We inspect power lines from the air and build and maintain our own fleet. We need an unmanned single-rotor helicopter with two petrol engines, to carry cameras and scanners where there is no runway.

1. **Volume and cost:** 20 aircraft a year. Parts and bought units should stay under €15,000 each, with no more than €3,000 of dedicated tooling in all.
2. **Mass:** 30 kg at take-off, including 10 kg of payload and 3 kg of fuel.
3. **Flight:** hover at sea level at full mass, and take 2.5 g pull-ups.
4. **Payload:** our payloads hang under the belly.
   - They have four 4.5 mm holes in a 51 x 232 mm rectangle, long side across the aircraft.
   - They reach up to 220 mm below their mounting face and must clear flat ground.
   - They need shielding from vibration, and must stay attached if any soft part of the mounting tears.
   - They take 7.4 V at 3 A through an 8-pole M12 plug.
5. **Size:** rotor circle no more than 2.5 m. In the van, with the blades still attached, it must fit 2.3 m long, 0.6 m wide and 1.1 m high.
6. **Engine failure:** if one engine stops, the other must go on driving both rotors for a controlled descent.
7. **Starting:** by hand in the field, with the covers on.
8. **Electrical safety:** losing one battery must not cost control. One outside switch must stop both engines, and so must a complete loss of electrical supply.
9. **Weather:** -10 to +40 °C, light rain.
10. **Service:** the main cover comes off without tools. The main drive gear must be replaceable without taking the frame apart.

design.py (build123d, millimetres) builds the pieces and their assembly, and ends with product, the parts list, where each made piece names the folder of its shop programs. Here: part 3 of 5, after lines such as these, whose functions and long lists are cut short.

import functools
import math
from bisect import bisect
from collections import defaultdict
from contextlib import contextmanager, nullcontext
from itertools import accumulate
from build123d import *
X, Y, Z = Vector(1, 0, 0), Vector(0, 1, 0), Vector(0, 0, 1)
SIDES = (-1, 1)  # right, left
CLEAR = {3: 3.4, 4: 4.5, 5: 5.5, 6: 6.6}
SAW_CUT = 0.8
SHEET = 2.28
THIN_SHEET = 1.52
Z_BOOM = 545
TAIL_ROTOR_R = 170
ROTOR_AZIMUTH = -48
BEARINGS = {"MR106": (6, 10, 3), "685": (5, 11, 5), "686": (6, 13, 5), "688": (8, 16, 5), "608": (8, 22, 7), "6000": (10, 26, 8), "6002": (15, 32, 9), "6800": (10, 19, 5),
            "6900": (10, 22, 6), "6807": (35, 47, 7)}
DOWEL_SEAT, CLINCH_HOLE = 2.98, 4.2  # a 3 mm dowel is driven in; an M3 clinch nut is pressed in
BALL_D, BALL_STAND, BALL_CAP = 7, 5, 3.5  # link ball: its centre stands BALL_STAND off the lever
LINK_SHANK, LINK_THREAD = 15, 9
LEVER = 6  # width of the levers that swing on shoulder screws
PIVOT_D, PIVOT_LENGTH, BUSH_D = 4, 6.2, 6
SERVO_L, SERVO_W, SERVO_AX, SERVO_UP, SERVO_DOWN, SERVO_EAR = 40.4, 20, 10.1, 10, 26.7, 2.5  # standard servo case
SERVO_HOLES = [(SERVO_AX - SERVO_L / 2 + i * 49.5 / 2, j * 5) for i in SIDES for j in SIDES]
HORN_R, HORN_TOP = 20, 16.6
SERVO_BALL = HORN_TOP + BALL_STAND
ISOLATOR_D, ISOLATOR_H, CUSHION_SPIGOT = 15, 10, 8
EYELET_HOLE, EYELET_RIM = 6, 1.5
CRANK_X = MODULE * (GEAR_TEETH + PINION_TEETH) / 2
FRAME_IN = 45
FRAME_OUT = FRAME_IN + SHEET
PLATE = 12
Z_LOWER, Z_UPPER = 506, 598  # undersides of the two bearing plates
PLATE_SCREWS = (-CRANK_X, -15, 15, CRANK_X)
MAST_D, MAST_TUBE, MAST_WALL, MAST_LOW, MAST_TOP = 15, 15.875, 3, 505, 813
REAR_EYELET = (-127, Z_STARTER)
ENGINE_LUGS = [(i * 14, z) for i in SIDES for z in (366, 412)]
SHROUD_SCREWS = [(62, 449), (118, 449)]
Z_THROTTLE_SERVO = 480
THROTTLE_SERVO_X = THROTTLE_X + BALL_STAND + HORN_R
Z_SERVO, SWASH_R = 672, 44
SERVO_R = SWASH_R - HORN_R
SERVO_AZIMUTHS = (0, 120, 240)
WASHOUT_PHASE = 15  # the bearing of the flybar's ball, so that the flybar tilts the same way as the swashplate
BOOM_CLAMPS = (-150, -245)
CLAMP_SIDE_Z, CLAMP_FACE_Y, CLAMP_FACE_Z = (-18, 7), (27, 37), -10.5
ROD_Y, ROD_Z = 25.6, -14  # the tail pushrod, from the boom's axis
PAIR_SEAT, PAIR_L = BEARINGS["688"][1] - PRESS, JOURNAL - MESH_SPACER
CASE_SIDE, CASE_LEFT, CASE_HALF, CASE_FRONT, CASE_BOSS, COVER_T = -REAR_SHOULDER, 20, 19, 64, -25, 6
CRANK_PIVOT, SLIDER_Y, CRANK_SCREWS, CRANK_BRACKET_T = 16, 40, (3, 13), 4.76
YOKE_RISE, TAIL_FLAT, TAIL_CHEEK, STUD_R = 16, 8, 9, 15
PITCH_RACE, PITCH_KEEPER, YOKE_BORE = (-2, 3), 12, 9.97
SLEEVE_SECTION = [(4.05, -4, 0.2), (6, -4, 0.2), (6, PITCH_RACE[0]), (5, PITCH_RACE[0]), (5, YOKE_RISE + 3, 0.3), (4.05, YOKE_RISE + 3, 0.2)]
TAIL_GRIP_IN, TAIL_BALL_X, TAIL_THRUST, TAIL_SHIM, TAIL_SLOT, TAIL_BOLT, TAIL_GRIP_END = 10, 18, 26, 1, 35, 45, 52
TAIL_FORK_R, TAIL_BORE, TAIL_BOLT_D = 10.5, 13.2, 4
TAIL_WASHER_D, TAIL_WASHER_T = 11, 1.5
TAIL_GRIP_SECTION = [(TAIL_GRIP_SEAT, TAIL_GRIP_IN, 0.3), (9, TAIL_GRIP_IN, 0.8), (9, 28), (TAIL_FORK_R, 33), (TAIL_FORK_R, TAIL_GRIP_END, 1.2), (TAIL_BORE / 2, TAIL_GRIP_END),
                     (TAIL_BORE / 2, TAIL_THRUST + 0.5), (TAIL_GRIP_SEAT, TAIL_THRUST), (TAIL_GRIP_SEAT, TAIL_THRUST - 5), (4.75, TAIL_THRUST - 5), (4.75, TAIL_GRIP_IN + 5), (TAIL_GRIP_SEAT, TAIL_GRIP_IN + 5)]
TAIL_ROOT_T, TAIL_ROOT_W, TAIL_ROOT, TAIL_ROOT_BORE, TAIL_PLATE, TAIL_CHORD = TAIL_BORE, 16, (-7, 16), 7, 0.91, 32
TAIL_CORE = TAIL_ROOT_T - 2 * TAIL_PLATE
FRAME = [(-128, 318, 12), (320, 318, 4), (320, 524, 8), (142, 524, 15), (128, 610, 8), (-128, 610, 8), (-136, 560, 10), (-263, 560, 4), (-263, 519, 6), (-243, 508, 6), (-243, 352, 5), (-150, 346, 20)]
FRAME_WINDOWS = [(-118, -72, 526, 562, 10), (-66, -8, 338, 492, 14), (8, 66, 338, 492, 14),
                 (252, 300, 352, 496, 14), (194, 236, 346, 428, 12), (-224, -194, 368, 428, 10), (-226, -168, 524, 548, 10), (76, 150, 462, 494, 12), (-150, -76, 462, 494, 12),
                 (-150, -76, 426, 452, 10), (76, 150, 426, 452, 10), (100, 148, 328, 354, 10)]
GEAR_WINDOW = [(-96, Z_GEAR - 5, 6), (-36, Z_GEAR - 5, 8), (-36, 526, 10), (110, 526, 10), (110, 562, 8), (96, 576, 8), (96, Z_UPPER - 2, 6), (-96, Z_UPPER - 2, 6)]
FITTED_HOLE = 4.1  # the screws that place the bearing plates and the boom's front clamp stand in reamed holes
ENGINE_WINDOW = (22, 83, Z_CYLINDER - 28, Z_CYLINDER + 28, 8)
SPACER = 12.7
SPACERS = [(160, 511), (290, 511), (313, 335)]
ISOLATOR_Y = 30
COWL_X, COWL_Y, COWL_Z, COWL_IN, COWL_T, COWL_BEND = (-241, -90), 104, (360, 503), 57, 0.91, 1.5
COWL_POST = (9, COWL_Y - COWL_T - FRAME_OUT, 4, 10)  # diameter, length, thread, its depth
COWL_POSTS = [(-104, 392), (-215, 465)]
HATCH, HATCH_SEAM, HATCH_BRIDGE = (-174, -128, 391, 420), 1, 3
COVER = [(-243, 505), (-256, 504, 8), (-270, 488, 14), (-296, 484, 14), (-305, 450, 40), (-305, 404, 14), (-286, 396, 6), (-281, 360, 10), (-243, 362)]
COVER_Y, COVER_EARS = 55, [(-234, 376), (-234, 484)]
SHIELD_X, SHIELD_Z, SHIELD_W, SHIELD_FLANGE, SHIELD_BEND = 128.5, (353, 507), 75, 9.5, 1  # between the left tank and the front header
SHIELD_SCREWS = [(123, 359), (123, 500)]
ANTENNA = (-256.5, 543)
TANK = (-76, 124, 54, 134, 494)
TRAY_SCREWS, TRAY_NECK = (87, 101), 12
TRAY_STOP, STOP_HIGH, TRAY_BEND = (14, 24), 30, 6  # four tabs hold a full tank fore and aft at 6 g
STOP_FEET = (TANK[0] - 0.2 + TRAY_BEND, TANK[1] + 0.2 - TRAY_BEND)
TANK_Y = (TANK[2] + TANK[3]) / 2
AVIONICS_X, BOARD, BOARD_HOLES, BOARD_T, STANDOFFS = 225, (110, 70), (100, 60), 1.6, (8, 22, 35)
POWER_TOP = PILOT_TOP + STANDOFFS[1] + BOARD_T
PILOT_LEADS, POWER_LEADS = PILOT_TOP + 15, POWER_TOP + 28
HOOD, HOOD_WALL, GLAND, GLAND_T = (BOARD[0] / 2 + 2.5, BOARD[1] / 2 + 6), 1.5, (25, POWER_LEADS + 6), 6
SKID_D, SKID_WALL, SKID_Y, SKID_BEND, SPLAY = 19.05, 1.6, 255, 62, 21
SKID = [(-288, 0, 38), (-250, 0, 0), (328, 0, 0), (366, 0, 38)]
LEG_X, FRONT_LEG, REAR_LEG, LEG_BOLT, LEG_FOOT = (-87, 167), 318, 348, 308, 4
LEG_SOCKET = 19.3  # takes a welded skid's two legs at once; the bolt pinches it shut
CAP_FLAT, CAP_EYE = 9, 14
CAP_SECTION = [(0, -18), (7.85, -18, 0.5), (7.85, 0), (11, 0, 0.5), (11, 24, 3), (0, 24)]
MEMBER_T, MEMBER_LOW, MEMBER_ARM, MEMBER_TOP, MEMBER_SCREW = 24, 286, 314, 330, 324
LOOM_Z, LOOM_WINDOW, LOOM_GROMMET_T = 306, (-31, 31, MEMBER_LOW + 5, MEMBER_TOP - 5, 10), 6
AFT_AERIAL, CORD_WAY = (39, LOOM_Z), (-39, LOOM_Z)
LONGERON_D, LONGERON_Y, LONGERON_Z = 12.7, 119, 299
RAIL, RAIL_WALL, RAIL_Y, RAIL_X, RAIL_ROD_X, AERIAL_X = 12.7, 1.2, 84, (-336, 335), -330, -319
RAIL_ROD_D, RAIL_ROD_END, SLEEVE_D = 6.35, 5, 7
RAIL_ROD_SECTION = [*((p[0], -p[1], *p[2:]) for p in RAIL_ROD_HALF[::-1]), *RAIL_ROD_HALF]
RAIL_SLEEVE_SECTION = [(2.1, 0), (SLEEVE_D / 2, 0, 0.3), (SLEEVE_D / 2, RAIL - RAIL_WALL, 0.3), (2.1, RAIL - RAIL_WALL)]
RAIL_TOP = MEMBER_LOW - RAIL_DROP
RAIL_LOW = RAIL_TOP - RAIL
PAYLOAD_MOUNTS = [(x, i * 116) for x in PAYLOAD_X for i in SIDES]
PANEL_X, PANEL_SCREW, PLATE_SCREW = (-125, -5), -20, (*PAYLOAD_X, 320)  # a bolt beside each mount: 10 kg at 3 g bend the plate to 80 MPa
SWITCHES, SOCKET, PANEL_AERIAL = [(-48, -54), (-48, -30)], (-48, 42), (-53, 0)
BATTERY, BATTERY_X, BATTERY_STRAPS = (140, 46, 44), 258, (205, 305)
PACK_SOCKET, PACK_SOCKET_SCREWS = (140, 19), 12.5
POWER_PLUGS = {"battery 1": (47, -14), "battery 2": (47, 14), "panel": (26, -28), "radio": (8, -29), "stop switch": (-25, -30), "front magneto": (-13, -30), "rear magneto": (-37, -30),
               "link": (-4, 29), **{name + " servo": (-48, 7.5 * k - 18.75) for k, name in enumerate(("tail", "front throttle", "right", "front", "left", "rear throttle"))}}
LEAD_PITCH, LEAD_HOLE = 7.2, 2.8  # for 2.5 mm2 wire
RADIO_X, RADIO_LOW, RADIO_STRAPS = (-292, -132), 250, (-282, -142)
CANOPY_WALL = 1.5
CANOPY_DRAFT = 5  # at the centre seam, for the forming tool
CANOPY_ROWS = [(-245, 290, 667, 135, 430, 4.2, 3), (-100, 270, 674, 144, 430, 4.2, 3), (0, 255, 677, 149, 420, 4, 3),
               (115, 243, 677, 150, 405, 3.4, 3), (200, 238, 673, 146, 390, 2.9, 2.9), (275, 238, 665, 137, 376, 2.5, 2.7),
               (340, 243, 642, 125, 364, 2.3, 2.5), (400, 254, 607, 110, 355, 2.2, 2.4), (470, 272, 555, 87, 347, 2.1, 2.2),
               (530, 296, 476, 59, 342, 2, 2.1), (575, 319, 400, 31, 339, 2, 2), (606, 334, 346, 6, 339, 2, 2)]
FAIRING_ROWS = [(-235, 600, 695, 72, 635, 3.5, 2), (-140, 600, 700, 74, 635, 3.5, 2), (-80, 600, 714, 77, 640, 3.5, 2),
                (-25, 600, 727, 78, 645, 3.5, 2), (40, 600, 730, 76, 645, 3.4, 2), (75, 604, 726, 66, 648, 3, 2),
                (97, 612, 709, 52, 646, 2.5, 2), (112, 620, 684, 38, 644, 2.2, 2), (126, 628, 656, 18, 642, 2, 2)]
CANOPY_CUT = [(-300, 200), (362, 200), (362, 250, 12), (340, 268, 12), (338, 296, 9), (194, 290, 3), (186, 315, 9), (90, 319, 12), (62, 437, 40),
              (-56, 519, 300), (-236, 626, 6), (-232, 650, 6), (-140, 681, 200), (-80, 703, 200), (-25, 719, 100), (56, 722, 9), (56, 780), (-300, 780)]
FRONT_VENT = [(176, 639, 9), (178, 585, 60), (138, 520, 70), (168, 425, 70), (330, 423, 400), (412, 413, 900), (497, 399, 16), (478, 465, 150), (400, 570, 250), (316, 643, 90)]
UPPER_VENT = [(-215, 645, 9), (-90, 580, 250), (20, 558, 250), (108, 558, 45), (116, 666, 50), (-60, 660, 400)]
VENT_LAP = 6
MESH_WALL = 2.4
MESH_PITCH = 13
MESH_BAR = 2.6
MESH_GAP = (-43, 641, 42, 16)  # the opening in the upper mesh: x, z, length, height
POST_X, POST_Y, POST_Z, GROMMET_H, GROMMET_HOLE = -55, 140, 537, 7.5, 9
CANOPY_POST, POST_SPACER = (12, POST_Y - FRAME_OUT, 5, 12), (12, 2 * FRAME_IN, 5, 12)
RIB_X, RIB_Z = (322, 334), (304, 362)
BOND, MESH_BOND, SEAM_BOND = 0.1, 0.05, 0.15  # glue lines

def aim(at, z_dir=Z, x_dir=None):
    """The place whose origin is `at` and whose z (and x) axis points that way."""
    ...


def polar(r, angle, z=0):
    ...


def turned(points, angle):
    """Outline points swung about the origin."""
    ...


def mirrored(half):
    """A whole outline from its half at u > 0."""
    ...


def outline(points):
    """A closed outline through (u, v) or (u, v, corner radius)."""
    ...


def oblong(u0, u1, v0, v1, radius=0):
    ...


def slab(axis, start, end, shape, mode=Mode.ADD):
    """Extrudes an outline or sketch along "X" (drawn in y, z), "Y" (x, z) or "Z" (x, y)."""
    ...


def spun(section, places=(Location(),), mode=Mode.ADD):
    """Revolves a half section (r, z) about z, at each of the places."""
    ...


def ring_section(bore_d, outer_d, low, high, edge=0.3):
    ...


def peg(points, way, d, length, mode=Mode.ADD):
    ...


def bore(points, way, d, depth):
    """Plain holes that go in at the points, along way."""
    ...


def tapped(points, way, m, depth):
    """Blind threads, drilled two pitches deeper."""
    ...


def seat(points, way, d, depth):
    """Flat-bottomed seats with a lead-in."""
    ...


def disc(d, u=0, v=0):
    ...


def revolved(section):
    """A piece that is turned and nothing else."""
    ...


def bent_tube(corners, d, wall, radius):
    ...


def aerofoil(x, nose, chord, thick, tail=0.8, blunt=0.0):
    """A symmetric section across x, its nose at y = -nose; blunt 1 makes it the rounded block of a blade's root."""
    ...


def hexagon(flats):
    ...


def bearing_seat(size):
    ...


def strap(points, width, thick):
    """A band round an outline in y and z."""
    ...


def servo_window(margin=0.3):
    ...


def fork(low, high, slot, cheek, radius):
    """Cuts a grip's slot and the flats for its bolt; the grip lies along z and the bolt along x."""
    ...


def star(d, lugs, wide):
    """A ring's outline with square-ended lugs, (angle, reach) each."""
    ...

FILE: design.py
def make_tail_grip():
    with BuildPart() as grip:
        spun(TAIL_GRIP_SECTION)
        fork(TAIL_SLOT, TAIL_GRIP_END, TAIL_ROOT_T + 0.1, TAIL_CHEEK, 2.5)
        slab("X", -6, 6, oblong(-12, -TAIL_FLAT, TAIL_BALL_X - 5, TAIL_BALL_X + 5), Mode.SUBTRACT)
        bore([(0, -TAIL_FLAT, TAIL_BALL_X)], Y, 3, 6)
        bore([(-12, 0, TAIL_BOLT)], X, TAIL_BOLT_D + 0.1, 24)
    return grip.part


def thrust_shim_section():
    return ring_section(9, 12.9, 0, TAIL_SHIM, 0)


def make_thrust_shim():
    """Lets the thrust bearing press on the radial bearing's outer ring alone."""
    return revolved(thrust_shim_section())


def tail_grip_washer_section():
    return ring_section(3.2, TAIL_WASHER_D, 0, TAIL_WASHER_T, 0)


def make_tail_grip_washer():
    """Backs the thrust bearing's ball track, and takes the blade's pull to the end screw."""
    return revolved(tail_grip_washer_section())


def tail_blade_sections():
    nose = TAIL_ROOT_W / 2
    return [*(aerofoil(x, nose, TAIL_ROOT_W, TAIL_CORE, blunt=1) for x in TAIL_ROOT), aerofoil(42, nose, TAIL_CHORD, 4.6, 0.9), aerofoil(TAIL_ROTOR_R - TAIL_BOLT, nose, TAIL_CHORD - 3, 4, 0.9)]


def make_tail_blade():
    heel, nose = TAIL_ROOT[0], TAIL_ROOT_W / 2
    with BuildPart() as blade:
        add(Solid.make_loft(tail_blade_sections(), ruled=True))
        for side in SIDES:
            slab("Z", -TAIL_ROOT_T, TAIL_ROOT_T, [(heel - 5, side * 3), (heel, side * 3), (-2, side * (nose + 1)), (heel - 5, side * (nose + 1))], Mode.SUBTRACT)
        bore([(0, 0, -TAIL_ROOT_T / 2)], Z, TAIL_ROOT_BORE, TAIL_ROOT_T)
    return blade.part


def make_tail_root_plate():
    """A pair takes the blade's 670 N from the wood, at 1.2 MPa in the glue, to the bush."""
    (heel, end), nose = TAIL_ROOT, TAIL_ROOT_W / 2
    with BuildPart() as plate:
        slab("Z", 0, TAIL_PLATE, [(heel, -3, 2), (-3.5, 1 - nose, 2), (end, 1 - nose, 2), (end, nose, 2), (-3, nose, 2), (heel, 3, 2)])
        bore([(0, 0, 0)], Z, TAIL_ROOT_BORE, TAIL_PLATE)
    return plate.part


def tail_bush_section():
    return ring_section(TAIL_BOLT_D + 0.1, TAIL_ROOT_BORE - 0.1, -TAIL_ROOT_T / 2, TAIL_ROOT_T / 2, 0.2)


def make_tail_bush():
    return revolved(tail_bush_section())


def make_pitch_sleeve():
    return revolved(SLEEVE_SECTION)


def make_pitch_ring():
    with BuildPart() as ring:
        slab("Z", -3.5, PITCH_RACE[1], star(23, [(90, STUD_R), (270, PITCH_KEEPER + 3.5)], 7))
        seat([(0, 0, PITCH_RACE[1])], -Z, *bearing_seat("6800"))
        bore([(0, 0, PITCH_RACE[1])], -Z, 17.5, 6.5)
        bore([(0, -PITCH_KEEPER, PITCH_RACE[1])], -Z, 3, 6.5)  # a screw and washer shut the bearing in
        bore([(0, STUD_R, 0)], -Y, 3, 9)
    return ring.part


def make_ball_stud():
    with BuildPart() as stud:
        spun([(0, -5), (1.5, -5, 0.3), (1.5, 0), (2.5, 0), (2.5, 1), (1.3, 2), (1.3, 6), (0, 6)])
        with Locations((0, 0, -CASE_BOSS - 0.1 - LEVER / 2 - STUD_R)):
            Sphere(2.5)
    return stud.part


def make_pitch_yoke():
    end, side = TAIL_BALL_X - PIVOT_LENGTH / 2, TAIL_FLAT + BALL_STAND
    half = [(7.5, -4.5, 5), (9, 4, 3), (end, side - 4, 1), (end, side + 3.5), (4, side + 3.5, 3), (-3.5, 8.5, 6)]
    with BuildPart() as yoke:
        slab("Z", -3, 3, half + turned(half, 180))
        peg([(0, 0, 0)], -Z, 12.6, YOKE_RISE - PITCH_RACE[1])
        bore([(0, 0, 3)], -Z, YOKE_BORE, YOKE_RISE + 3)
        for i in SIDES:
            tapped([(i * end, i * side, 0)], X * -i, 3, 6)
    return yoke.part


def make_bell_crank():
    reach = SLIDER_Y - ROD_Y
    with BuildPart() as crank:
        slab("Z", 0, LEVER, [(5.5, 5.5, 5), (-CRANK_PIVOT - 4.5, 4.5, 4), (-CRANK_PIVOT - 4.5, -4.5, 4), (-4.5, -4.5, 4), (-3.5, -reach - 3.6, 3), (3.5, -reach - 3.6, 3)])
        bore([(0, 0, 0)], Z, BUSH_D, LEVER)
        bore([(-CRANK_PIVOT, 0, 0)], Z, 5.1, LEVER)
        bore([(0, -reach, 0)], Z, 3, LEVER)
    return crank.part


def make_crank_bracket():
    with BuildPart() as bracket:
        slab("Z", 0, CRANK_BRACKET_T, oblong(-6, 6, CRANK_SCREWS[0] - 6, SLIDER_Y + 6, 5))
        bore([(0, y, 0) for y in CRANK_SCREWS], Z, CLEAR[3], CRANK_BRACKET_T)
        bore([(0, SLIDER_Y, 0)], Z, 3, CRANK_BRACKET_T)
    return bracket.part


# ================================================================ frame
def throttle_servo_frame(end):
    """Where the window and holes of a throttle servo lie in a side frame; end is -1 behind the mast."""
    return Pos(end * (CRANK_X + THROTTLE_SERVO_X), Z_THROTTLE_SERVO) * Rot(0, 0, -90)


def frame_screws():
    """Where the M4 screws go through a side frame: x, z."""
    plates = [(x, z + PLATE / 2) for x in PLATE_SCREWS for z in (Z_LOWER, Z_UPPER)]
    members = [(x + i * 6, MEMBER_SCREW) for x in LEG_X for i in SIDES]
    return plates, members + SPACERS, [(x, Z_BOOM + z) for x in BOOM_CLAMPS for z in CLAMP_SIDE_Z]


def make_side_frame():
    """Drawn flat: y is the height above the floor."""
    with BuildPart() as frame:
        slab("Z", 0, SHEET, FRAME)
        slab("Z", 0, SHEET, GEAR_WINDOW, Mode.SUBTRACT)
        for window in FRAME_WINDOWS:
            slab("Z", 0, SHEET, oblong(*window), Mode.SUBTRACT)
        for end in SIDES:
            slab("Z", 0, SHEET, [(end * (CRANK_X + x), z, r) for x, z, r in oblong(*ENGINE_WINDOW)], Mode.SUBTRACT)
            slab("Z", 0, SHEET, throttle_servo_frame(end) * outline(servo_window()), Mode.SUBTRACT)
            bore([(throttle_servo_frame(end) * Pos(x, y)).position for x, y in SERVO_HOLES], Z, CLEAR[3], SHEET)
            bore([(end * (CRANK_X + x), z, 0) for x, z in ENGINE_LUGS], Z, CLEAR[5], SHEET)
            bore([(end * (CRANK_X + x), z, 0) for x, z in SHROUD_SCREWS], Z, CLEAR[3], SHEET)
        for x, z in (at for row in (*frame_screws(), COWL_POSTS) for at in row):
            bore([(x, z, 0)], Z, FITTED_HOLE if x in (-CRANK_X, CRANK_X, BOOM_CLAMPS[0]) else CLEAR[4], SHEET)
        bore([(*REAR_EYELET, 0)], Z, EYELET_HOLE, SHEET)
        bore([(POST_X, POST_Z, 0)], Z, CLEAR[5], SHEET)
        bore([(*ANTENNA, 0)], Z, CLEAR[3], SHEET)
        bore([(x, z, 0) for x, z in COVER_EARS + SHIELD_SCREWS], Z, CLINCH_HOLE, SHEET)
    return frame.part


def make_frame_spacer():
    with BuildPart() as spacer:
        slab("Y", -FRAME_IN, FRAME_IN, oblong(-SPACER / 2, SPACER / 2, -SPACER / 2, SPACER / 2))
        for side in SIDES:
            tapped([(0, side * FRAME_IN, 0)], Y * -side, 4, 9)
        bore([(0, i * ISOLATOR_Y, -SPACER / 2) for i in SIDES], Z, 4, SPACER)
    return spacer.part


def post_section(d, length, edge=0.4):
    return ring_section(0, d, 0, length, edge)


def post(d, length, m, depth, edge=0.4):
    with BuildPart() as piece:
        spun(post_section(d, length, edge))
        tapped([(0, 0, 0)], Z, m, depth)
        tapped([(0, 0, length)], -Z, m, depth)
    return piece.part


def make_cowl_post():
    return post(*COWL_POST)


def make_canopy_post():
    with BuildPart() as piece:
        add(post(*CANOPY_POST))
        bore([(-CANOPY_POST[0], 0, 24)], X, 3, 2 * CANOPY_POST[0])  # for a tommy bar
    return piece.part


def make_post_spacer():
    """Between the two canopy posts, so that a push on the canopy doesn't dish the side frames."""
    return post(*POST_SPACER)


def make_loom_tie(tie):
    _, start, end, room = tie
    return strap(oblong(0, end - start, -room, SHEET, 0.1), 2.5, 1)


def make_loom_grommet():
    """Squeezed into a cross member's window; the leads are laid into its slot through the slit."""
    y0, y1, z0, z1, radius = LOOM_WINDOW
    with BuildPart() as grommet:
        slab("Z", 0, LOOM_GROMMET_T, oblong(y0 - 0.5, y1 + 0.5, z0 - 0.5, z1 + 0.5, radius + 0.5))
        slab("Z", 0, LOOM_GROMMET_T, oblong(y0 + 5, y1 - 5, LOOM_Z - 2.6, LOOM_Z + 2.6, 2.5), Mode.SUBTRACT)
        slab("Z", 0, LOOM_GROMMET_T, oblong(-0.5, 0.5, LOOM_Z, z1 + 1), Mode.SUBTRACT)
    return grommet.part


def make_lead_plug():
    """A mated plug and socket in a servo's lead, along x."""
    with BuildPart() as pair:
        slab("X", -13, 13, oblong(-5, 5, -2.2, 2.2, 0.5))
        bore([(-13, 0, 0)], X, 2.6, 26)
    return pair.part


def hatch_seams():
    """The outline of an oblong hatch, which hangs in the cowl by its corners."""
    x0, x1, z0, z1 = HATCH
    return [*(oblong(x0 + HATCH_BRIDGE, x1 - HATCH_BRIDGE, z - HATCH_SEAM / 2, z + HATCH_SEAM / 2) for z in (z0, z1)),
            *(oblong(x - HATCH_SEAM / 2, x + HATCH_SEAM / 2, z0 + HATCH_BRIDGE, z1 - HATCH_BRIDGE) for x in (x0, x1))]


def make_cowl_left():
    """Covers the rear engine's carburettor; its flanges turn in at the bottom and the rear."""
    (rear, front), (low, top), r = COWL_X, COWL_Z, COWL_BEND + COWL_T
    with BuildPart() as cowl:
        slab("Y", COWL_Y - COWL_T, COWL_Y, oblong(rear + r, front, low + r, top))
        slab("X", rear + r + 2, front, [(COWL_IN, low), (COWL_Y, low, r), (COWL_Y, low + r + 1), (COWL_Y - COWL_T, low + r + 1), (COWL_Y - COWL_T, low + COWL_T, COWL_BEND), (COWL_IN, low + COWL_T)])
        slab("Z", low + r + 2, top, [(rear, COWL_IN), (rear, COWL_Y, r), (rear + r + 1, COWL_Y), (rear + r + 1, COWL_Y - COWL_T), (rear + COWL_T, COWL_Y - COWL_T, COWL_BEND), (rear + COWL_T, COWL_IN)])
        bore([(x, COWL_Y, z) for x, z in COWL_POSTS], -Y, CLEAR[4], COWL_T)
        for seam in hatch_seams():
            slab("Y", COWL_Y - COWL_T, COWL_Y, seam, Mode.SUBTRACT)
    return cowl.part


def make_cowl_right():
    with BuildPart() as cowl:
        add(make_cowl_left().mirror(Plane.XZ))
    return cowl.part


def make_head_cover():
    """The black housing over the rear cylinder's head; the cooling air leaves through the slots underneath."""
    front = COVER[0][0]
    with BuildPart() as cover:
        for inset, mode in ((0, Mode.ADD), (2, Mode.SUBTRACT)):
            side = outline([(front + 30, COVER[0][1]), *COVER[1:-1], (front + 30, COVER[-1][1])]).face().outer_wire()
            with BuildPart(mode=mode) as shell:
                slab("Y", inset - COVER_Y, COVER_Y - inset, Sketch([Face(side.offset_2d(-inset) if inset else side)]))
                fillet([e for e in shell.edges() if abs(abs(e.center().Y) - COVER_Y + inset) < 0.01 and e.center().X < front + 25], 7 - inset)
        slab("X", front, front + 40, oblong(-70, 70, 340, 520), Mode.SUBTRACT)
        for k in range(7):
            slab("Z", 350, 372, oblong(-272, -250, 12 * k - 39, 12 * k - 33, 2.9), Mode.SUBTRACT)
        for side in SIDES:
            for x, z in COVER_EARS:
                slab("Y", side * FRAME_OUT, side * (COVER_Y - 0.5), oblong(front - 6, front + 1, z - 6, z + 6))
                slab("Y", side * FRAME_OUT, side * (FRAME_OUT + 3), [(front - 6, z - 6), (x + 6, z - 6, 5), (x + 6, z + 6, 5), (front - 6, z + 6)])
            bore([(x, side * FRAME_OUT, z) for x, z in COVER_EARS], Y * side, CLEAR[3], 3)
    return cover.part


def make_telemetry_antenna():
    """A swivel foot, a stub that leans back, and a whip. Its screw is the z axis."""
    lean = polar(1, 133)
    with BuildPart() as antenna:
        peg([(0, 0, 0)], Z, 10, 9)
        spun([(0, 3), (4.2, 3), (4.2, 72), (4.4, 72), (4.4, 88, 1.5), (0, 88)], [aim((0, 0, 4.5), lean)])
        peg([lean * 85 + Z * 4.5], polar(1, 103), 1.6, 82)
        bore([(0, 0, 0)], Z, CLEAR[3], 9)
    return antenna.part


def make_fuel_tank():
    """2.4 litres. Its middle is y = 0."""
    rear, front, inner, outer, top = TANK
    half, low = (outer - inner) / 2, MEMBER_ARM + SHEET
    with BuildPart() as tank:
        for inset, mode in ((0, Mode.ADD), (1.5, Mode.SUBTRACT)):
            with BuildPart(mode=mode) as shell:
                slab("Z", low + inset, top - inset, oblong(rear + inset, front - inset, inset - half, half - inset))
                fillet(shell.edges(), 20 - inset)
        spun([(0, top - 1), (14, top - 1), (14, top + 3), (17, top + 3), (17, top + 14, 2), (0, top + 14)], [Pos(30, 0, 0)])  # filler cap
        peg([(23, 0, top + 14), (37, 0, top + 14)], Z, 4, 8)  # feed and vent nipples
    return tank.part


def make_tank_strap():
    half = (TANK[3] - TANK[2]) / 2
    return strap(mirrored([(half, MEMBER_ARM, 0.1), (half, TANK[4], 20)]), 5, 1.2)


def make_heat_shield():
    """Bare sheet with air on both sides. Drawn lying: x is the height above the floor."""
    (low, top), t, r = SHIELD_Z, COWL_T, SHIELD_BEND + COWL_T
    with BuildPart() as shield:
        slab("Z", 0, t, [(low, r), (top, r), (top, SHIELD_W, 8), (low, SHIELD_W, 8)])
        slab("X", low, top, [(0, 0, r), (r + 1, 0), (r + 1, t), (t, t, SHIELD_BEND), (t, SHIELD_FLANGE), (0, SHIELD_FLANGE)])
        bore([(z, 0, SHIELD_X - x) for x, z in SHIELD_SCREWS], Y, CLEAR[3], t)
    return shield.part


def tray_flat(tab=0):
    """Its middle is y = 0; its four stops, laid out flat, are `tab` long."""
    half, (inner, outer), (rear, front) = (TANK[3] - TANK[2]) / 2, TRAY_STOP, STOP_FEET
    edge = [(LEG_X[0] - 12, TRAY_NECK, 5), (rear + 2.5, TRAY_NECK), (rear + 2.5, inner), (rear - tab, inner), (rear - tab, outer), (rear + 4, outer), (-50, half, 8),
            (100, half, 8), (front - 4, outer), (front + tab, outer), (front + tab, inner), (front - 2.5, inner), (front - 2.5, TRAY_NECK), (LEG_X[1] + 12, TRAY_NECK, 5)]
    windows = [outline(oblong(x0, x1, -wide, wide, 10)) for x0, x1, wide in ((-54, -18, 20), (-10, 60, 30), (68, 102, 20))]
    holes = [disc(CLEAR[4], x, y - TANK_Y) for x in LEG_X for y in TRAY_SCREWS]
    return outline([*edge, *((p[0], -p[1], *p[2:]) for p in edge[::-1])]).cut(*windows, *holes)

def make_tank_tray():
    """It lies on both cross members."""
    r = TRAY_BEND + SHEET
    with BuildPart() as tray:
        slab("Z", 0, SHEET, Sketch(tray_flat().faces()))
        for foot, way in zip(STOP_FEET, SIDES):
            stop = [(foot - way, 0), (foot + way * r, 0, r), (foot + way * r, STOP_HIGH), (foot + way * TRAY_BEND, STOP_HIGH), (foot + way * TRAY_BEND, SHEET, TRAY_BEND), (foot - way, SHEET)]
            for side in SIDES:
                slab("Y", side * TRAY_STOP[0], side * TRAY_STOP[1], stop)
    return tray.part


def board_holes(z=0):
    return [(i * BOARD_HOLES[0] / 2, j * BOARD_HOLES[1] / 2, z) for i in SIDES for j in SIDES]


def make_avionics_tray():
    with BuildPart() as tray:
        slab("Z", 0, THIN_SHEET, oblong(-73, 73, -HOOD[1] - 3, HOOD[1] + 3, 6))
        bore([(x - AVIONICS_X, i * ISOLATOR_Y, 0) for x, _ in SPACERS[:2] for i in SIDES], Z, CLEAR[4], THIN_SHEET)
        bore(board_holes(), Z, CLINCH_HOLE, THIN_SHEET)
    return tray.part


def make_autopilot_board():
    with BuildPart() as board:
        slab("Z", 0, BOARD_T, oblong(-BOARD[0] / 2, BOARD[0] / 2, -BOARD[1] / 2, BOARD[1] / 2, 3))
        bore(board_holes(), Z, 3.2, BOARD_T)
    return board.part


def make_power_board():
    """The same outline, with plated holes for the packs' leads."""
    with BuildPart() as board:
        add(make_autopilot_board())
        bore([(x, y + i * LEAD_PITCH / 2, 0) for x, y in (POWER_PLUGS["battery 1"], POWER_PLUGS["battery 2"]) for i in SIDES], Z, LEAD_HOLE, BOARD_T)
    return board.part


def make_avionics_cover():
    """A hood against rain and oil. It stands on the top stand-offs, and slides down over a gland at each end."""
    high, (long, wide) = POWER_TOP + STANDOFFS[2], HOOD
    with BuildPart() as cover:
        slab("Z", 0.3, high + 2, oblong(-long - HOOD_WALL, long + HOOD_WALL, -wide - HOOD_WALL, wide + HOOD_WALL, 4 + HOOD_WALL))
        slab("Z", 0, high, oblong(-long, long, -wide, wide, 4), Mode.SUBTRACT)
        slab("X", -70, 70, oblong(-GLAND[0], GLAND[0], 0, GLAND[1]), Mode.SUBTRACT)
        bore(board_holes(high), Z, CLEAR[3], 2)
    return cover.part


def make_lead_gland():
    """Closed-cell foam; each board's leads are laid into their slot through the slit."""
    half, high = GLAND[0] + 0.5, GLAND[1] + 0.5
    with BuildPart() as gland:
        slab("Z", 0, GLAND_T, oblong(-half, half, 0, high))
        for level, lead in ((PILOT_LEADS, 3), (POWER_LEADS, 5)):
            slab("Z", 0, GLAND_T, oblong(4.5 - half, half - 4.5, level - lead / 2, level + lead / 2, 1.4), Mode.SUBTRACT)
        slab("Z", 0, GLAND_T, oblong(-0.3, 0.3, PILOT_LEADS, high), Mode.SUBTRACT)
    return gland.part


# ================================================================ landing gear and payload rail
def leg_place(x, side):
    """From the skid's axis up the leg; y points outward."""
    return aim((x, side * SKID_Y, SKID_D / 2), (0, -side * math.sin(math.radians(SPLAY)), math.cos(math.radians(SPLAY))), X * side)


def make_skid():
    return bent_tube(SKID, SKID_D, SKID_WALL, SKID_BEND)


def leg(length):
    with BuildPart() as piece:
        spun(ring_section(SKID_D - 2 * SKID_WALL, SKID_D, LEG_FOOT, length, 0))
        bore([(-SKID_D, 0, 0)], X, SKID_D + 0.1, 2 * SKID_D)  # coped to the skid
        bore([(-SKID_D, 0, LEG_BOLT)], X, CLEAR[4], 2 * SKID_D)
    return piece.part


def make_front_leg():
    return leg(FRONT_LEG)


def make_rear_leg():
    return leg(REAR_LEG)


def make_leg_cap():
    with BuildPart() as cap:
        spun(CAP_SECTION)
        slab("X", -12, 12, oblong(CAP_FLAT, 12, 1.5, 25), Mode.SUBTRACT)
        tapped([(0, CAP_FLAT, CAP_EYE)], -Y, 5, 13)
    return cap.part


def make_cross_member():
    socket = leg_place(0, 1) * Pos(0, 0, LEG_BOLT)
    corners = [(socket * Pos(0, across, along)).position for across, along in ((-13, -10), (13, -10), (13, 10), (-13, 10))]
    half = [(126, MEMBER_LOW, 6), *((p.Y, p.Z, r) for p, r in zip(corners, (2, 2, 2, 4.2))), (120, MEMBER_ARM, 3), (FRAME_IN, MEMBER_ARM, 3.5), (FRAME_IN, MEMBER_TOP)]
    with BuildPart() as member:
        slab("X", -MEMBER_T / 2, MEMBER_T / 2, mirrored(half))
        slab("X", -MEMBER_T / 2, MEMBER_T / 2, oblong(*LOOM_WINDOW), Mode.SUBTRACT)
        for side in SIDES:
            for face in SIDES:
                slab("X", face * (MEMBER_T / 2 - 4), face * MEMBER_T / 2, oblong(side * 53, side * 105, MEMBER_LOW, MEMBER_ARM), Mode.SUBTRACT)
            for y0, y1 in ((47, 77), (91, 111)):
                slab("X", -MEMBER_T / 2, MEMBER_T / 2, oblong(side * y0, side * y1, MEMBER_LOW + 5, MEMBER_ARM - 7, 6), Mode.SUBTRACT)
            socket = leg_place(0, side) * Pos(0, 0, LEG_BOLT)
            seat([(socket * Pos(0, 0, -10)).position], Plane(socket).z_dir, LEG_SOCKET, 20)
            extrude(socket * Pos(0, 0, -11) * outline(oblong(-SAW_CUT / 2, SAW_CUT / 2, 0, 14)), amount=22, mode=Mode.SUBTRACT)
            bore([socket.position - X * MEMBER_T], X, CLEAR[4], 2 * MEMBER_T)
            bore([(-MEMBER_T, side * LONGERON_Y, LONGERON_Z)], X, CLEAR[5], 2 * MEMBER_T)
            tapped([(i * 6, side * FRAME_IN, MEMBER_SCREW) for i in SIDES], Y * -side, 4, 9)
            tapped([(0, side * RAIL_Y, MEMBER_LOW)], Z, 4, 9)
            tapped([(0, side * TRAY_SCREWS[0], MEMBER_ARM)], -Z, 4, 7)
            bore([(0, side * TRAY_SCREWS[1], MEMBER_ARM)], -Z, 4, 9)
        tapped([(-MEMBER_T / 2, *AFT_AERIAL)], X, 4, 19)
        bore([(-MEMBER_T / 2, *CORD_WAY)], X, EYELET_HOLE, MEMBER_T)
    return member.part


def make_longeron():
    return post(LONGERON_D, LEG_X[1] - LEG_X[0] - MEMBER_T, 5, 13, 0)


def make_rail():
    with BuildPart() as rail:
        slab("X", *RAIL_X, oblong(-RAIL / 2, RAIL / 2, -RAIL / 2, RAIL / 2))
        slab("X", *RAIL_X, oblong(RAIL_WALL - RAIL / 2, RAIL / 2 - RAIL_WALL, RAIL_WALL - RAIL / 2, RAIL / 2 - RAIL_WALL), Mode.SUBTRACT)
        for way, d in ((-Z, CLEAR[4]), (Z, SLEEVE_D + 0.1)):
            bore([(x, 0, 0) for x in (AERIAL_X, *LEG_X, PANEL_SCREW, *PLATE_SCREW)], way, d, RAIL)
        bore([(RAIL_ROD_X, -RAIL, 0)], Y, RAIL_ROD_END + 0.1, 2 * RAIL)
    return rail.part


def make_rail_sleeve():
    """Stands in the rail, so that a bolt doesn't crush it."""
    return revolved(RAIL_SLEEVE_SECTION)


def make_rail_rod():
    with BuildPart() as rod:
        spun(RAIL_ROD_SECTION)
        for side in SIDES:
            tapped([(0, 0, side * (RAIL_Y + RAIL / 2))], Z * -side, 3, 9)
    return rod.part


def make_payload_plate():
    edge, wide = RAIL_Y + 8, BATTERY[1] + 0.5
    half = [(0, edge, 4), (38, edge, 8), (50, 128, 10), (129, 128, 10), (141, edge, 8), (330, edge, 6)]
    with BuildPart() as plate:
        slab("Z", 0, SHEET, [*half, *((x, -y, r) for x, y, r in half[::-1])])
        bore([(90, 0, 0)], Z, 70, SHEET)
        for side in SIDES:
            for x in BATTERY_STRAPS:
                slab("Z", 0, SHEET, oblong(x - 9, x + 9, side * wide, side * (wide + 3.5), 0.9), Mode.SUBTRACT)
            slab("Z", 0, SHEET, oblong(14, 44, side * 6, side * 72, 10), Mode.SUBTRACT)
            slab("Z", 0, SHEET, oblong(56, 140, side * 46, side * 70, 10), Mode.SUBTRACT)
            for x0, x1 in ((154, 186), (224, 286)):
                slab("Z", 0, SHEET, oblong(x0, x1, side * 8, side * 72, 12), Mode.SUBTRACT)
            x, y = PACK_SOCKET[0], side * PACK_SOCKET[1]
            slab("Z", 0, SHEET, oblong(x - 4.4, x + 4.4, y - 8.3, y + 8.3, 1), Mode.SUBTRACT)
            bore([(x, y + i * PACK_SOCKET_SCREWS, 0) for i in SIDES], Z, CLEAR[3], SHEET)
        bore([(x, i * RAIL_Y, 0) for x in (LEG_X[1], *PLATE_SCREW) for i in SIDES], Z, CLEAR[4], SHEET)
        bore([(x, y, 0) for x, y in PAYLOAD_MOUNTS], Z, CUSHION_SPIGOT + 0.2, SHEET)
    return plate.part


def make_service_panel():
    with BuildPart() as panel:
        slab("Z", 0, SHEET, oblong(*PANEL_X, -RAIL_Y - 8, RAIL_Y + 8, 4))
        slab("Z", 0, SHEET, oblong(PANEL_X[0] + 12, -76, -62, 62, 10), Mode.SUBTRACT)
        bore([(x, i * RAIL_Y, 0) for x in (LEG_X[0], PANEL_SCREW) for i in SIDES] + [(*PANEL_AERIAL, 0)], Z, CLEAR[4], SHEET)
        slab("Z", 0, SHEET, oblong(-34, -13, -62, 62, 8), Mode.SUBTRACT)
        bore([(x, y, 0) for x, y in SWITCHES], Z, 6.3, SHEET)
        bore([(*SOCKET, 0)], Z, 12.3, SHEET)
    return panel.part


def make_toggle_switch():
    """The panel's face is z = 0; the body lies behind it."""
    with BuildPart() as switch:
        slab("Z", -SHEET - 11, -SHEET, oblong(-6.5, 6.5, -6, 6))
        spun([(0, -SHEET), (3, -SHEET), (3, 5), (1.3, 5), (1.7, 14, 0.6), (0, 14)])
        for x in (-4.5, 0, 4.5):
            slab("Z", -SHEET - 15, -SHEET - 11, oblong(x - 0.4, x + 0.4, -4, 4))
    return switch.part


def make_payload_socket():
    with BuildPart() as socket:
        spun([(0, -SHEET - 8), (5, -SHEET - 8), (5, -SHEET - 2), (7.5, -SHEET - 2), (7.5, -SHEET), (6, -SHEET), (6, 8), (4.5, 8), (4.5, 1), (0, 1)])
        peg([(0, 0, 1), *(polar(2.75, 360 * k / 7, 1) for k in range(7))], Z, 0.8, 5)
    return socket.part


def make_panel_nut(m, flats):
    with BuildPart() as nut:
        slab("Z", 0, 2, hexagon(flats))
        bore([(0, 0, 0)], Z, m, 2)
    return nut.part


def make_battery():
    long, wide, high = BATTERY
    with BuildPart() as pack:
        Box(long, wide, high, align=(Align.CENTER, Align.CENTER, Align.MAX))
        fillet(pack.edges().filter_by(Axis.Y).group_by(Axis.Z)[0], 26)
        fillet([e for e in pack.edges() if abs(e.center().Y) > wide / 2 - 0.01 and e.center().Z < -0.01], 10)
    return pack.part


def make_pack_socket():
    """XT60, for a panel; its flange lies on z = 0 and its mouth looks down."""
    with BuildPart() as socket:
        slab("Z", 0, 4.5, oblong(-6, 6, -17, 17, 3))
        slab("Z", -SHEET - 8, 8, oblong(-4.1, 4.1, -8, 8, 1))
        slab("Z", -SHEET - 8, -SHEET - 1, oblong(-3.2, 3.2, -7, 7, 1), Mode.SUBTRACT)
        bore([(0, i * PACK_SOCKET_SCREWS, 0) for i in SIDES], Z, 3, 4.5)
    return socket.part


def make_pack_plug():
    """XT60, angled; its shoulder is z = 0."""
    with BuildPart() as plug_body:
        slab("Z", 0, 7, oblong(-3.2, 3.2, -7, 7, 1))
        slab("Z", -9, 0, oblong(-4.1, 10, -8, 8, 1))
    return plug_body.part


def make_battery_strap():
    wide = BATTERY[1] + 0.5
    return strap(mirrored([(wide, -BATTERY[2], 10), (wide, SHEET, 0.1)]), 16, 1.2)


def make_radio():
    with BuildPart() as radio:
        slab("X", *RADIO_X, oblong(RAIL / 2 - RAIL_Y, RAIL_Y - RAIL / 2, RADIO_LOW, RAIL_TOP, 3))
    return radio.part


def make_radio_strap():
    edge, inner = RAIL_Y + RAIL / 2, RAIL_Y - RAIL / 2
    return strap(mirrored([(inner, RADIO_LOW, 3), (edge, RAIL_LOW - 0.3, 0.3), (edge, RAIL_TOP)]), 18, 1.2)


def make_aerial():
    """A sheathed whip, insulated from its M4 stud, which points to -z; the coaxial lead leaves the side of its foot."""
    return revolved([(0, -18), (2, -18, 0.4), (2, 0), (5.5, 0), (5.5, 24), (4.2, 32), (3.6, 150, 2), (0, 150)])


def make_thumb_screw():
    return revolved([(0, -16), (2.5, -16, 0.5), (2.5, 0), (5, 0), (5, 3), (8, 3, 0.5), (8, 8, 1), (0, 8)])


def make_grommet():
    """Its groove holds the canopy's wall."""
    return revolved([(2.6, 0), (7, 0, 0.5), (7, 3.2), (4.5, 3.2), (4.5, 5.2), (5.5, 5.2), (5.5, GROMMET_H, 0.8), (2.6, GROMMET_H)])


# ================================================================ canopy
def between(rows, x):
    """The row at x, on curves that pass through the given rows and never overshoot them."""
    rates = [[(v - u) / (b[0] - a[0]) for u, v in zip(a, b)] for a, b in zip(rows, rows[1:])]
    slopes = [rates[0], *([2 * p * q / (p + q) if p * q > 0 else 0 for p, q in zip(a, b)] for a, b in zip(rates, rates[1:])), rates[-1]]
    k = min(max(bisect([r[0] for r in rows], x) - 1, 0), len(rows) - 2)
    h = rows[k + 1][0] - rows[k][0]
    t = (x - rows[k][0]) / h
    return [(1 + 2 * t) * (1 - t) ** 2 * a + t * (1 - t) ** 2 * h * p + t * t * (3 - 2 * t) * b + t * t * (t - 1) * h * q
            for a, b, p, q in zip(rows[k], rows[k + 1], slopes[k], slopes[k + 1])]


def half_section(rows, x, inset, past):
    """The left half of the outline across x, inset from the skin, closed `past` beyond the centre plane."""
    _, low, top, wide, mid, above, below = between(rows, x)
    near = [(between(rows, x + inset * math.sin(k * math.pi / 24)), inset * math.cos(k * math.pi / 24)) for k in range(-11, 12)]
    low, top, wide = max(r[1] + by for r, by in near), min(r[2] - by for r, by in near), min(r[3] - by for r, by in near)
    lean = math.tan(math.radians(CANOPY_DRAFT))
    fine = []
    for k in range(201):
        c, s = math.cos(k * math.pi / 200), math.sin(k * math.pi / 200) if k < 200 else 0
        n, high = (above, top - mid) if c > 0 else (below, low - mid)
        u, v = s ** (2 / n), abs(c) ** (2 / n)
        normal = Vector(0, u ** (n - 1) / wide, v ** (n - 1) / high).normalized()
        shoulder = max(normal.Y * u + abs(normal.Z) * v - 1, 0)  # keeps the wall even round a full section's shoulder
        fine.append(Vector(x, wide * u, mid + (high - math.copysign(lean * wide * u, high)) * v) + normal * (inset * shoulder))
    run = [0, *accumulate((b - a).length for a, b in zip(fine, fine[1:]))]
    spots = [(bisect(run, s := run[-1] * k / 20) - 1, s) for k in range(1, 20)]
    points = [fine[0], *(fine[i] + (fine[i + 1] - fine[i]) * ((s - run[i]) / (run[i + 1] - run[i])) for i, s in spots), fine[-1]]
    points[0], points[-1] = points[0] + Vector(0, -past, lean * past), points[-1] + Vector(0, -past, -lean * past)
    ways = [Vector(0, way, -lean).normalized() * (run[-1] / 20) for way in (1, -1)]
    return Wire([Edge.make_spline(points, ways, parameters=list(range(21)), scale=False), Edge.make_line(points[-1], points[0])])


def stations(rows, inset, count):
    """Where a loft's sections stand: they crowd toward the nose."""
    first, last = rows[0][0] + inset, rows[-1][0] - inset
    return [first + (last - first) * (0.35 * k / (count - 1) + 0.65 * math.sin(k * math.pi / (2 * count - 2))) for k in range(count)]


@functools.cache
def pod(rows, inset=0.0, past=0.0):
    """The left half of a smooth body through rows."""
    return Solid.make_loft([half_section(rows, x, inset, past) for x in stations(rows, inset, 30)])


def side_view(points, grow=0.0):
    with BuildSketch(Plane.XZ) as view:
        add(outline(points))
        if grow:
            offset(amount=grow)
    return view.sketch


@functools.cache
def make_canopy_left():
    with BuildPart() as shell:
        for rows in (CANOPY_ROWS, FAIRING_ROWS):
            add(pod(tuple(rows), 0, 2.0), clean=False)
        for rows in (CANOPY_ROWS, FAIRING_ROWS):
            add(pod(tuple(rows), CANOPY_WALL, 3.0), clean=False, mode=Mode.SUBTRACT)
        slab("Y", -20, SEAM_BOND / 2, oblong(-1000, 1000, -1000, 1000), Mode.SUBTRACT)
        for opening in (CANOPY_CUT, FRONT_VENT, UPPER_VENT):
            extrude(side_view(opening), amount=200, both=True, mode=Mode.SUBTRACT)
        bore([(POST_X, 100, POST_Z)], Y, GROMMET_HOLE, 100)
    return shell.part


def make_canopy_right():
    with BuildPart() as shell:
        add(make_canopy_left().mirror(Plane.XZ), clean=False)
    return shell.part


@functools.cache
def vent_mesh(vent, lean, gap=None):
    """A honeycomb panel that follows the inside of the canopy's right half, with a plain rim for the bond."""
    window, rim = outline(vent).face(), side_view(vent, VENT_LAP).face()
    edge = [window.outer_wire() @ (k / 120) for k in range(120)]
    box, rise, reach = window.bounding_box(), MESH_PITCH * math.sqrt(3) / 2, (MESH_PITCH - MESH_BAR) / math.sqrt(3)
    cells = [Vector(box.min.X + (i + j % 2 / 2) * MESH_PITCH, box.min.Y + j * rise) for i in range(int(box.size.X / MESH_PITCH) + 2) for j in range(int(box.size.Y / rise) + 2)]
    cells = [c for c in cells if min((c - p).length for p in edge) > reach - 2.5 and window.is_inside(c)]
    holes = []
    if gap:
        x, z, long, high = gap
        cells = [c for c in cells if abs(c.X - x) / (long / 2 + 12) + abs(c.Y - z) / (high / 2 + 9) > 1]
        holes.append([(x - long / 2, z), (x, z + high / 2), (x + long / 2, z), (x, z - high / 2)])
    holes += [[(c.X + reach * math.sin(k * math.pi / 3), c.Y + reach * math.cos(k * math.pi / 3)) for k in range(6)] for c in cells]
    pattern = Face(Wire.make_polygon([rim.outer_wire() @ (k / 100) for k in range(100)]), [Wire.make_polygon([(x, 0, z) for x, z in hole]) for hole in holes])
    skin = pod(tuple(CANOPY_ROWS), CANOPY_WALL + MESH_BOND, 3.0).faces().sort_by(SortBy.AREA)[-1]
    panel = skin.intersect(Solid.extrude(pattern, (0, 200, 0))).faces()[0]
    return Solid.extrude(panel, Vector(lean).normalized() * MESH_WALL).mirror(Plane.XZ)


def make_front_mesh_right():
    with BuildPart() as mesh:
        add(vent_mesh(tuple(FRONT_VENT), (-0.35, -1, -0.6)), clean=False)
    return mesh.part


def make_upper_mesh_right():
    with BuildPart() as mesh:
        add(vent_mesh(tuple(UPPER_VENT), (0, -1, -0.6), MESH_GAP), clean=False)
    return mesh.part


def make_front_mesh_left():
    with BuildPart() as mesh:
        add(make_front_mesh_right().mirror(Plane.XZ), clean=False)
    return mesh.part


def make_upper_mesh_left():
    with BuildPart() as mesh:
        add(make_upper_mesh_right().mirror(Plane.XZ), clean=False)
    return mesh.part


def make_nose_rib():
    """Bonded across the nose; its two sockets slide onto rubber pegs on the frame."""
    half = pod(tuple(CANOPY_ROWS), CANOPY_WALL + BOND, 3.0).intersect(Solid.make_box(RIB_X[1] - RIB_X[0], 200, RIB_Z[1] - RIB_Z[0], Plane((RIB_X[0], 0, RIB_Z[0])))).solids()[0]
    with BuildPart() as rib:
        add([half, half.mirror(Plane.XZ)])
        for side in SIDES:
            slab("X", *RIB_X, oblong(side * 46, side * 104, RIB_Z[0] + 10, RIB_Z[1] - 8, 8), Mode.SUBTRACT)
        seat([(RIB_X[0], i * ISOLATOR_Y, SPACERS[2][1]) for i in SIDES], X, ISOLATOR_D + 0.2, 8)
    return rib.part


# ================================================================ the assembly's book-keeping
PLACES, BODIES, JOINS, JOINTS, LOOPS, BENCHES = defaultdict(list), defaultdict(list, frame=[]), [], [], [], [[]]
HERE = Location()


def xyz(v):
    return [round(c, 4) + 0.0 for c in Vector(v)]


def point(place, at):
    return (place * Pos(Vector(at))).position


def toward(place, way):
    return (point(place, way) - place.position).normalized()


def step(copies, way, travel, **words):
    """The next step on the bench in use; the first piece on a bench just lies there."""
    BENCHES[-1].append({"put": copies, **(words or {"from": xyz(way), "travel": round(travel)} if BENCHES[-1] else {})})


def with_it(piece, place, body="frame", **joins):
    """One more copy in the last step. joins: press, glue, weld, clamp or tie, each with the copy or copies that it holds to."""
    PLACES[piece].append(place)
    copy = f"{piece}-{len(PLACES[piece])}"
    BODIES[body].append(copy)
    BENCHES[-1][-1]["put"].append(copy)
    JOINS.extend([copy, other, kind] for kind, others in joins.items() for other in ([others] if isinstance(others, str) else others))
    return copy


def put(piece, place, body="frame", come=Z, travel=30, **joins):
    """A copy with a step of its own; it comes from `come`, in its own axes."""
    step([], toward(place, come), travel)
    return with_it(piece, place, body, **joins)


def tie_on(piece, places, holds, how="tied"):
    for place in places:
        step([], Z, 0, in_place=how)
        with_it(piece, place, tie=holds)


def o_ring(size, place, **joins):
    step([], Z, 0, in_place="opened")
    return with_it("O-ring " + size, place, **joins)


@contextmanager
def aside(name, way, travel, **words):
    """Builds a group on a bench of its own, then puts it in from `way`, or along a path."""
    BENCHES.append([])
    yield
    steps = BENCHES.pop()
    BENCHES[-1].append({"group": name, "steps": steps})
    BENCHES[-1].append({"put": ["@" + name], **(words or {"from": xyz(way), "travel": round(travel)} if any("put" in s for s in BENCHES[-1]) else {})})


def screws(size, points, way=Z, place=HERE, body="frame", kind="Cap screw", further=2):
    """Screws whose heads bear at the points and face `way`."""
    step([], toward(place, way), float(size.split("x")[1]) + further)
    return [with_it(f"{kind} {size}", place * aim(at, way), body) for at in points]


def bolt(size, at, way, grip, place=HERE, body="frame", kind="Cap screw"):
    """A screw through `grip` mm, and its lock nut."""
    screw, = screws(size, [at], way, place, body, kind)
    m, length = size.split("x")
    put("Lock nut " + m, place * aim(Vector(at) - way * grip, -way), body, travel=int(length) - grip + 4)
    return screw


def pin(d, length, centre, way, body, holds):
    """A spring pin across a shaft."""
    put(f"Spring pin {d}x{length}", centre * aim(way * (-length / 2), way), body, travel=length + 12, press=holds)


def keepers(points, way, place, body):
    """Screws whose washers overlap a bearing's ring."""
    for at in points:
        put("Washer M3", place * aim(at, way), body, travel=5)
    screws("M3x6", [Vector(at) + way * 0.5 for at in points], way, place, body, "Button screw")


def bearing(size, place, housing, outer_body, inner_body, come=Z, travel=12):
    put(f"Bearing {size} outer ring", place, outer_body, come, travel, press=housing)
    return with_it(f"Bearing {size} inner ring", place, inner_body)


def bearing_pair(place, housing, body):
    """Two bearings with a sleeve between them, in one seat whose mouth looks along z; gives their inner rings."""
    wide = BEARINGS["688"][2]
    races = [bearing("688", place * Pos(0, 0, -PAIR_L), housing, "frame", body, travel=50)]
    put("Bearing sleeve", place * Pos(0, 0, wide - PAIR_L), travel=45)
    return [*races, bearing("688", place * Pos(0, 0, -wide), housing, "frame", body, travel=35)]


def thrust_bearing(size, place, housing_body, shaft_body, come=Z, travel=40):
    put(f"Thrust bearing {size} housing washer", place, housing_body, come, travel)
    with_it(f"Thrust bearing {size} shaft washer", place, shaft_body)


def joint(name, kind, on, place, axis=Z, **words):
    """The body that it moves has the same name."""
    JOINTS.append({"name": name, "type": kind, "on": on, "moves": name, "at": xyz(place.position), "axis": xyz(toward(place, axis)), **words})


def ball_on(place, at, way):
    """The place of a link ball that stands on a lever's face."""
    return place * aim(Vector(at) + way * BALL_STAND, way)


def link(name, body_a, ball_a, body_b, ball_b, come=None, rod=None):
    """A rod with a ball link on each end; a screw through each ball holds it to its lever. A named rod is first threaded through its guides."""
    span = ball_b.position - ball_a.position
    way, length = span.normalized(), round(span.length - LINK_SHANK)
    with nullcontext() if rod else aside(name, come or (toward(ball_a, Z) + toward(ball_b, Z)).normalized(), 8):
        put(rod or f"Link rod {length}", aim(ball_a.position + way * (span.length + length) / 2, way), name, travel=length + 60)
        for body, ball, inward in ((body_a, ball_a, way), (body_b, ball_b, -way)):
            eye = toward(ball, Z)
            put("Link end", aim(ball.position, eye - inward * eye.dot(inward), inward), name, -X, LINK_THREAD)
            with_it("Link ball", ball, body)
    for body, ball in ((body_a, ball_a), (body_b, ball_b)):
        screws("M3x12", [Z * BALL_CAP], Z, ball, body)
    joint(name, "ball", body_a, aim(ball_a.position, way))
    LOOPS.append({"type": "ball", "between": [name, body_b], "at": xyz(ball_b.position)})


def drag_link(name, hinge_body, hinge, ball_body, ball):
    """hinge: the face in which its shoulder screw seats."""
    eye = point(hinge, Z * (PIVOT_LENGTH / 2))
    run = (eye - ball.position).normalized()
    across = run.cross(toward(hinge, Z))
    put("Drag link", aim(ball.position, across * math.copysign(1, across.dot(toward(ball, Z))), run), name, Z, 10)
    with_it("Drag link ball", ball, ball_body)
    put("Shoulder screw", hinge, hinge_body, travel=13)
    joint(name, "hinge", hinge_body, hinge)
    LOOPS.append({"type": "ball", "between": [name, ball_body], "at": xyz(ball.position)})


@contextmanager
def levered(piece, place, name, on, pivot):
    """A bushed lever on a shoulder screw, with whatever is fitted to it first; pivot: the face in which the screw seats."""
    joint(name, "hinge", on, pivot)
    with aside(name, toward(pivot, Z), 14):
        arm = put(piece, place, name)
        put("Pivot bush", pivot * Pos(0, 0, (PIVOT_LENGTH - LEVER) / 2), name, travel=8, press=arm)
        yield
    put("Shoulder screw", pivot, on, travel=13)


def lever(*words):
    with levered(*words):
        pass


def servo(name, place, horn_turn, screw, swing, sheet=0):
    """Gives the place of the ball on its horn. In sheet it has lock nuts."""
    put("Servo", place, travel=30)
    with_it("Servo horn", place * Rot(0, 0, horn_turn), name)
    screws(screw, [(x, y, SERVO_EAR) for x, y in SERVO_HOLES], Z, place)
    for x, y in SERVO_HOLES if sheet else ():
        put("Lock nut M3", place * aim((x, y, -sheet), -Z), travel=8)
    joint(name, "hinge", "frame", place, range=[-swing, swing])
    return ball_on(place * Rot(0, 0, horn_turn), (0, HORN_R, HORN_TOP), Z)


# ================================================================ putting it together, from the gearbox outward
ROTOR, WASHOUT = Rot(0, 0, ROTOR_AZIMUTH), Rot(0, 0, ROTOR_AZIMUTH + WASHOUT_PHASE)
ENDS = {1: "front", -1: "rear"}
HANDS = {-1: "right", 1: "left"}
TURNS = {1: HERE, 2: Rot(0, 0, 180)}  # the two arms of a rotor
SWASH_SERVOS = dict(zip(("front servo", "left servo", "right servo"), SERVO_AZIMUTHS))
SWASH_SWING = 45  # the autopilot mixes it to -3 to +12 degrees of collective and 12 degrees of swashplate tilt
THROTTLE_SWING = 23.5  # 75 degrees at the carburettor
TAIL_SWING = 12  # -15 to +25 degrees at the tail blades


def engine_place(end):
    return Rot(0, 0, 90 - 90 * end) * Pos(CRANK_X, 0, 0)


def swash_servo_place(azimuth):
    return Rot(0, 0, azimuth) * aim((SERVO_R, -SERVO_BALL, Z_SERVO), Y, Z)


def on_boom(x):
    return aim((x, 0, Z_BOOM), X, Y)


def mast_bearing(mouth, housing):
    race = bearing("6002", mouth * Pos(0, 0, -BEARINGS["6002"][2]), housing, "frame", "rotor")
    JOINS.append([race, "Mast-1", "press"])  # a push fit on the ground mast, which the collars locate


def fit_bearing_plate(place):
    plate = put("Bearing plate", place)
    mast_bearing(place * Pos(0, 0, PLATE), plate)
    for end in SIDES:
        bearing("6000", place * Pos(end * CRANK_X, 0, PLATE - BEARINGS["6000"][2]), plate, "frame", ENDS[end] + " pinion")


def fit_collar(place):
    put("Collar", place, "rotor", travel=140)
    for way in (X, Y):
        screws("M4x5", [way * (MAST_D / 2 + 5) + Z * 5], way, place, "rotor", "Set screw")
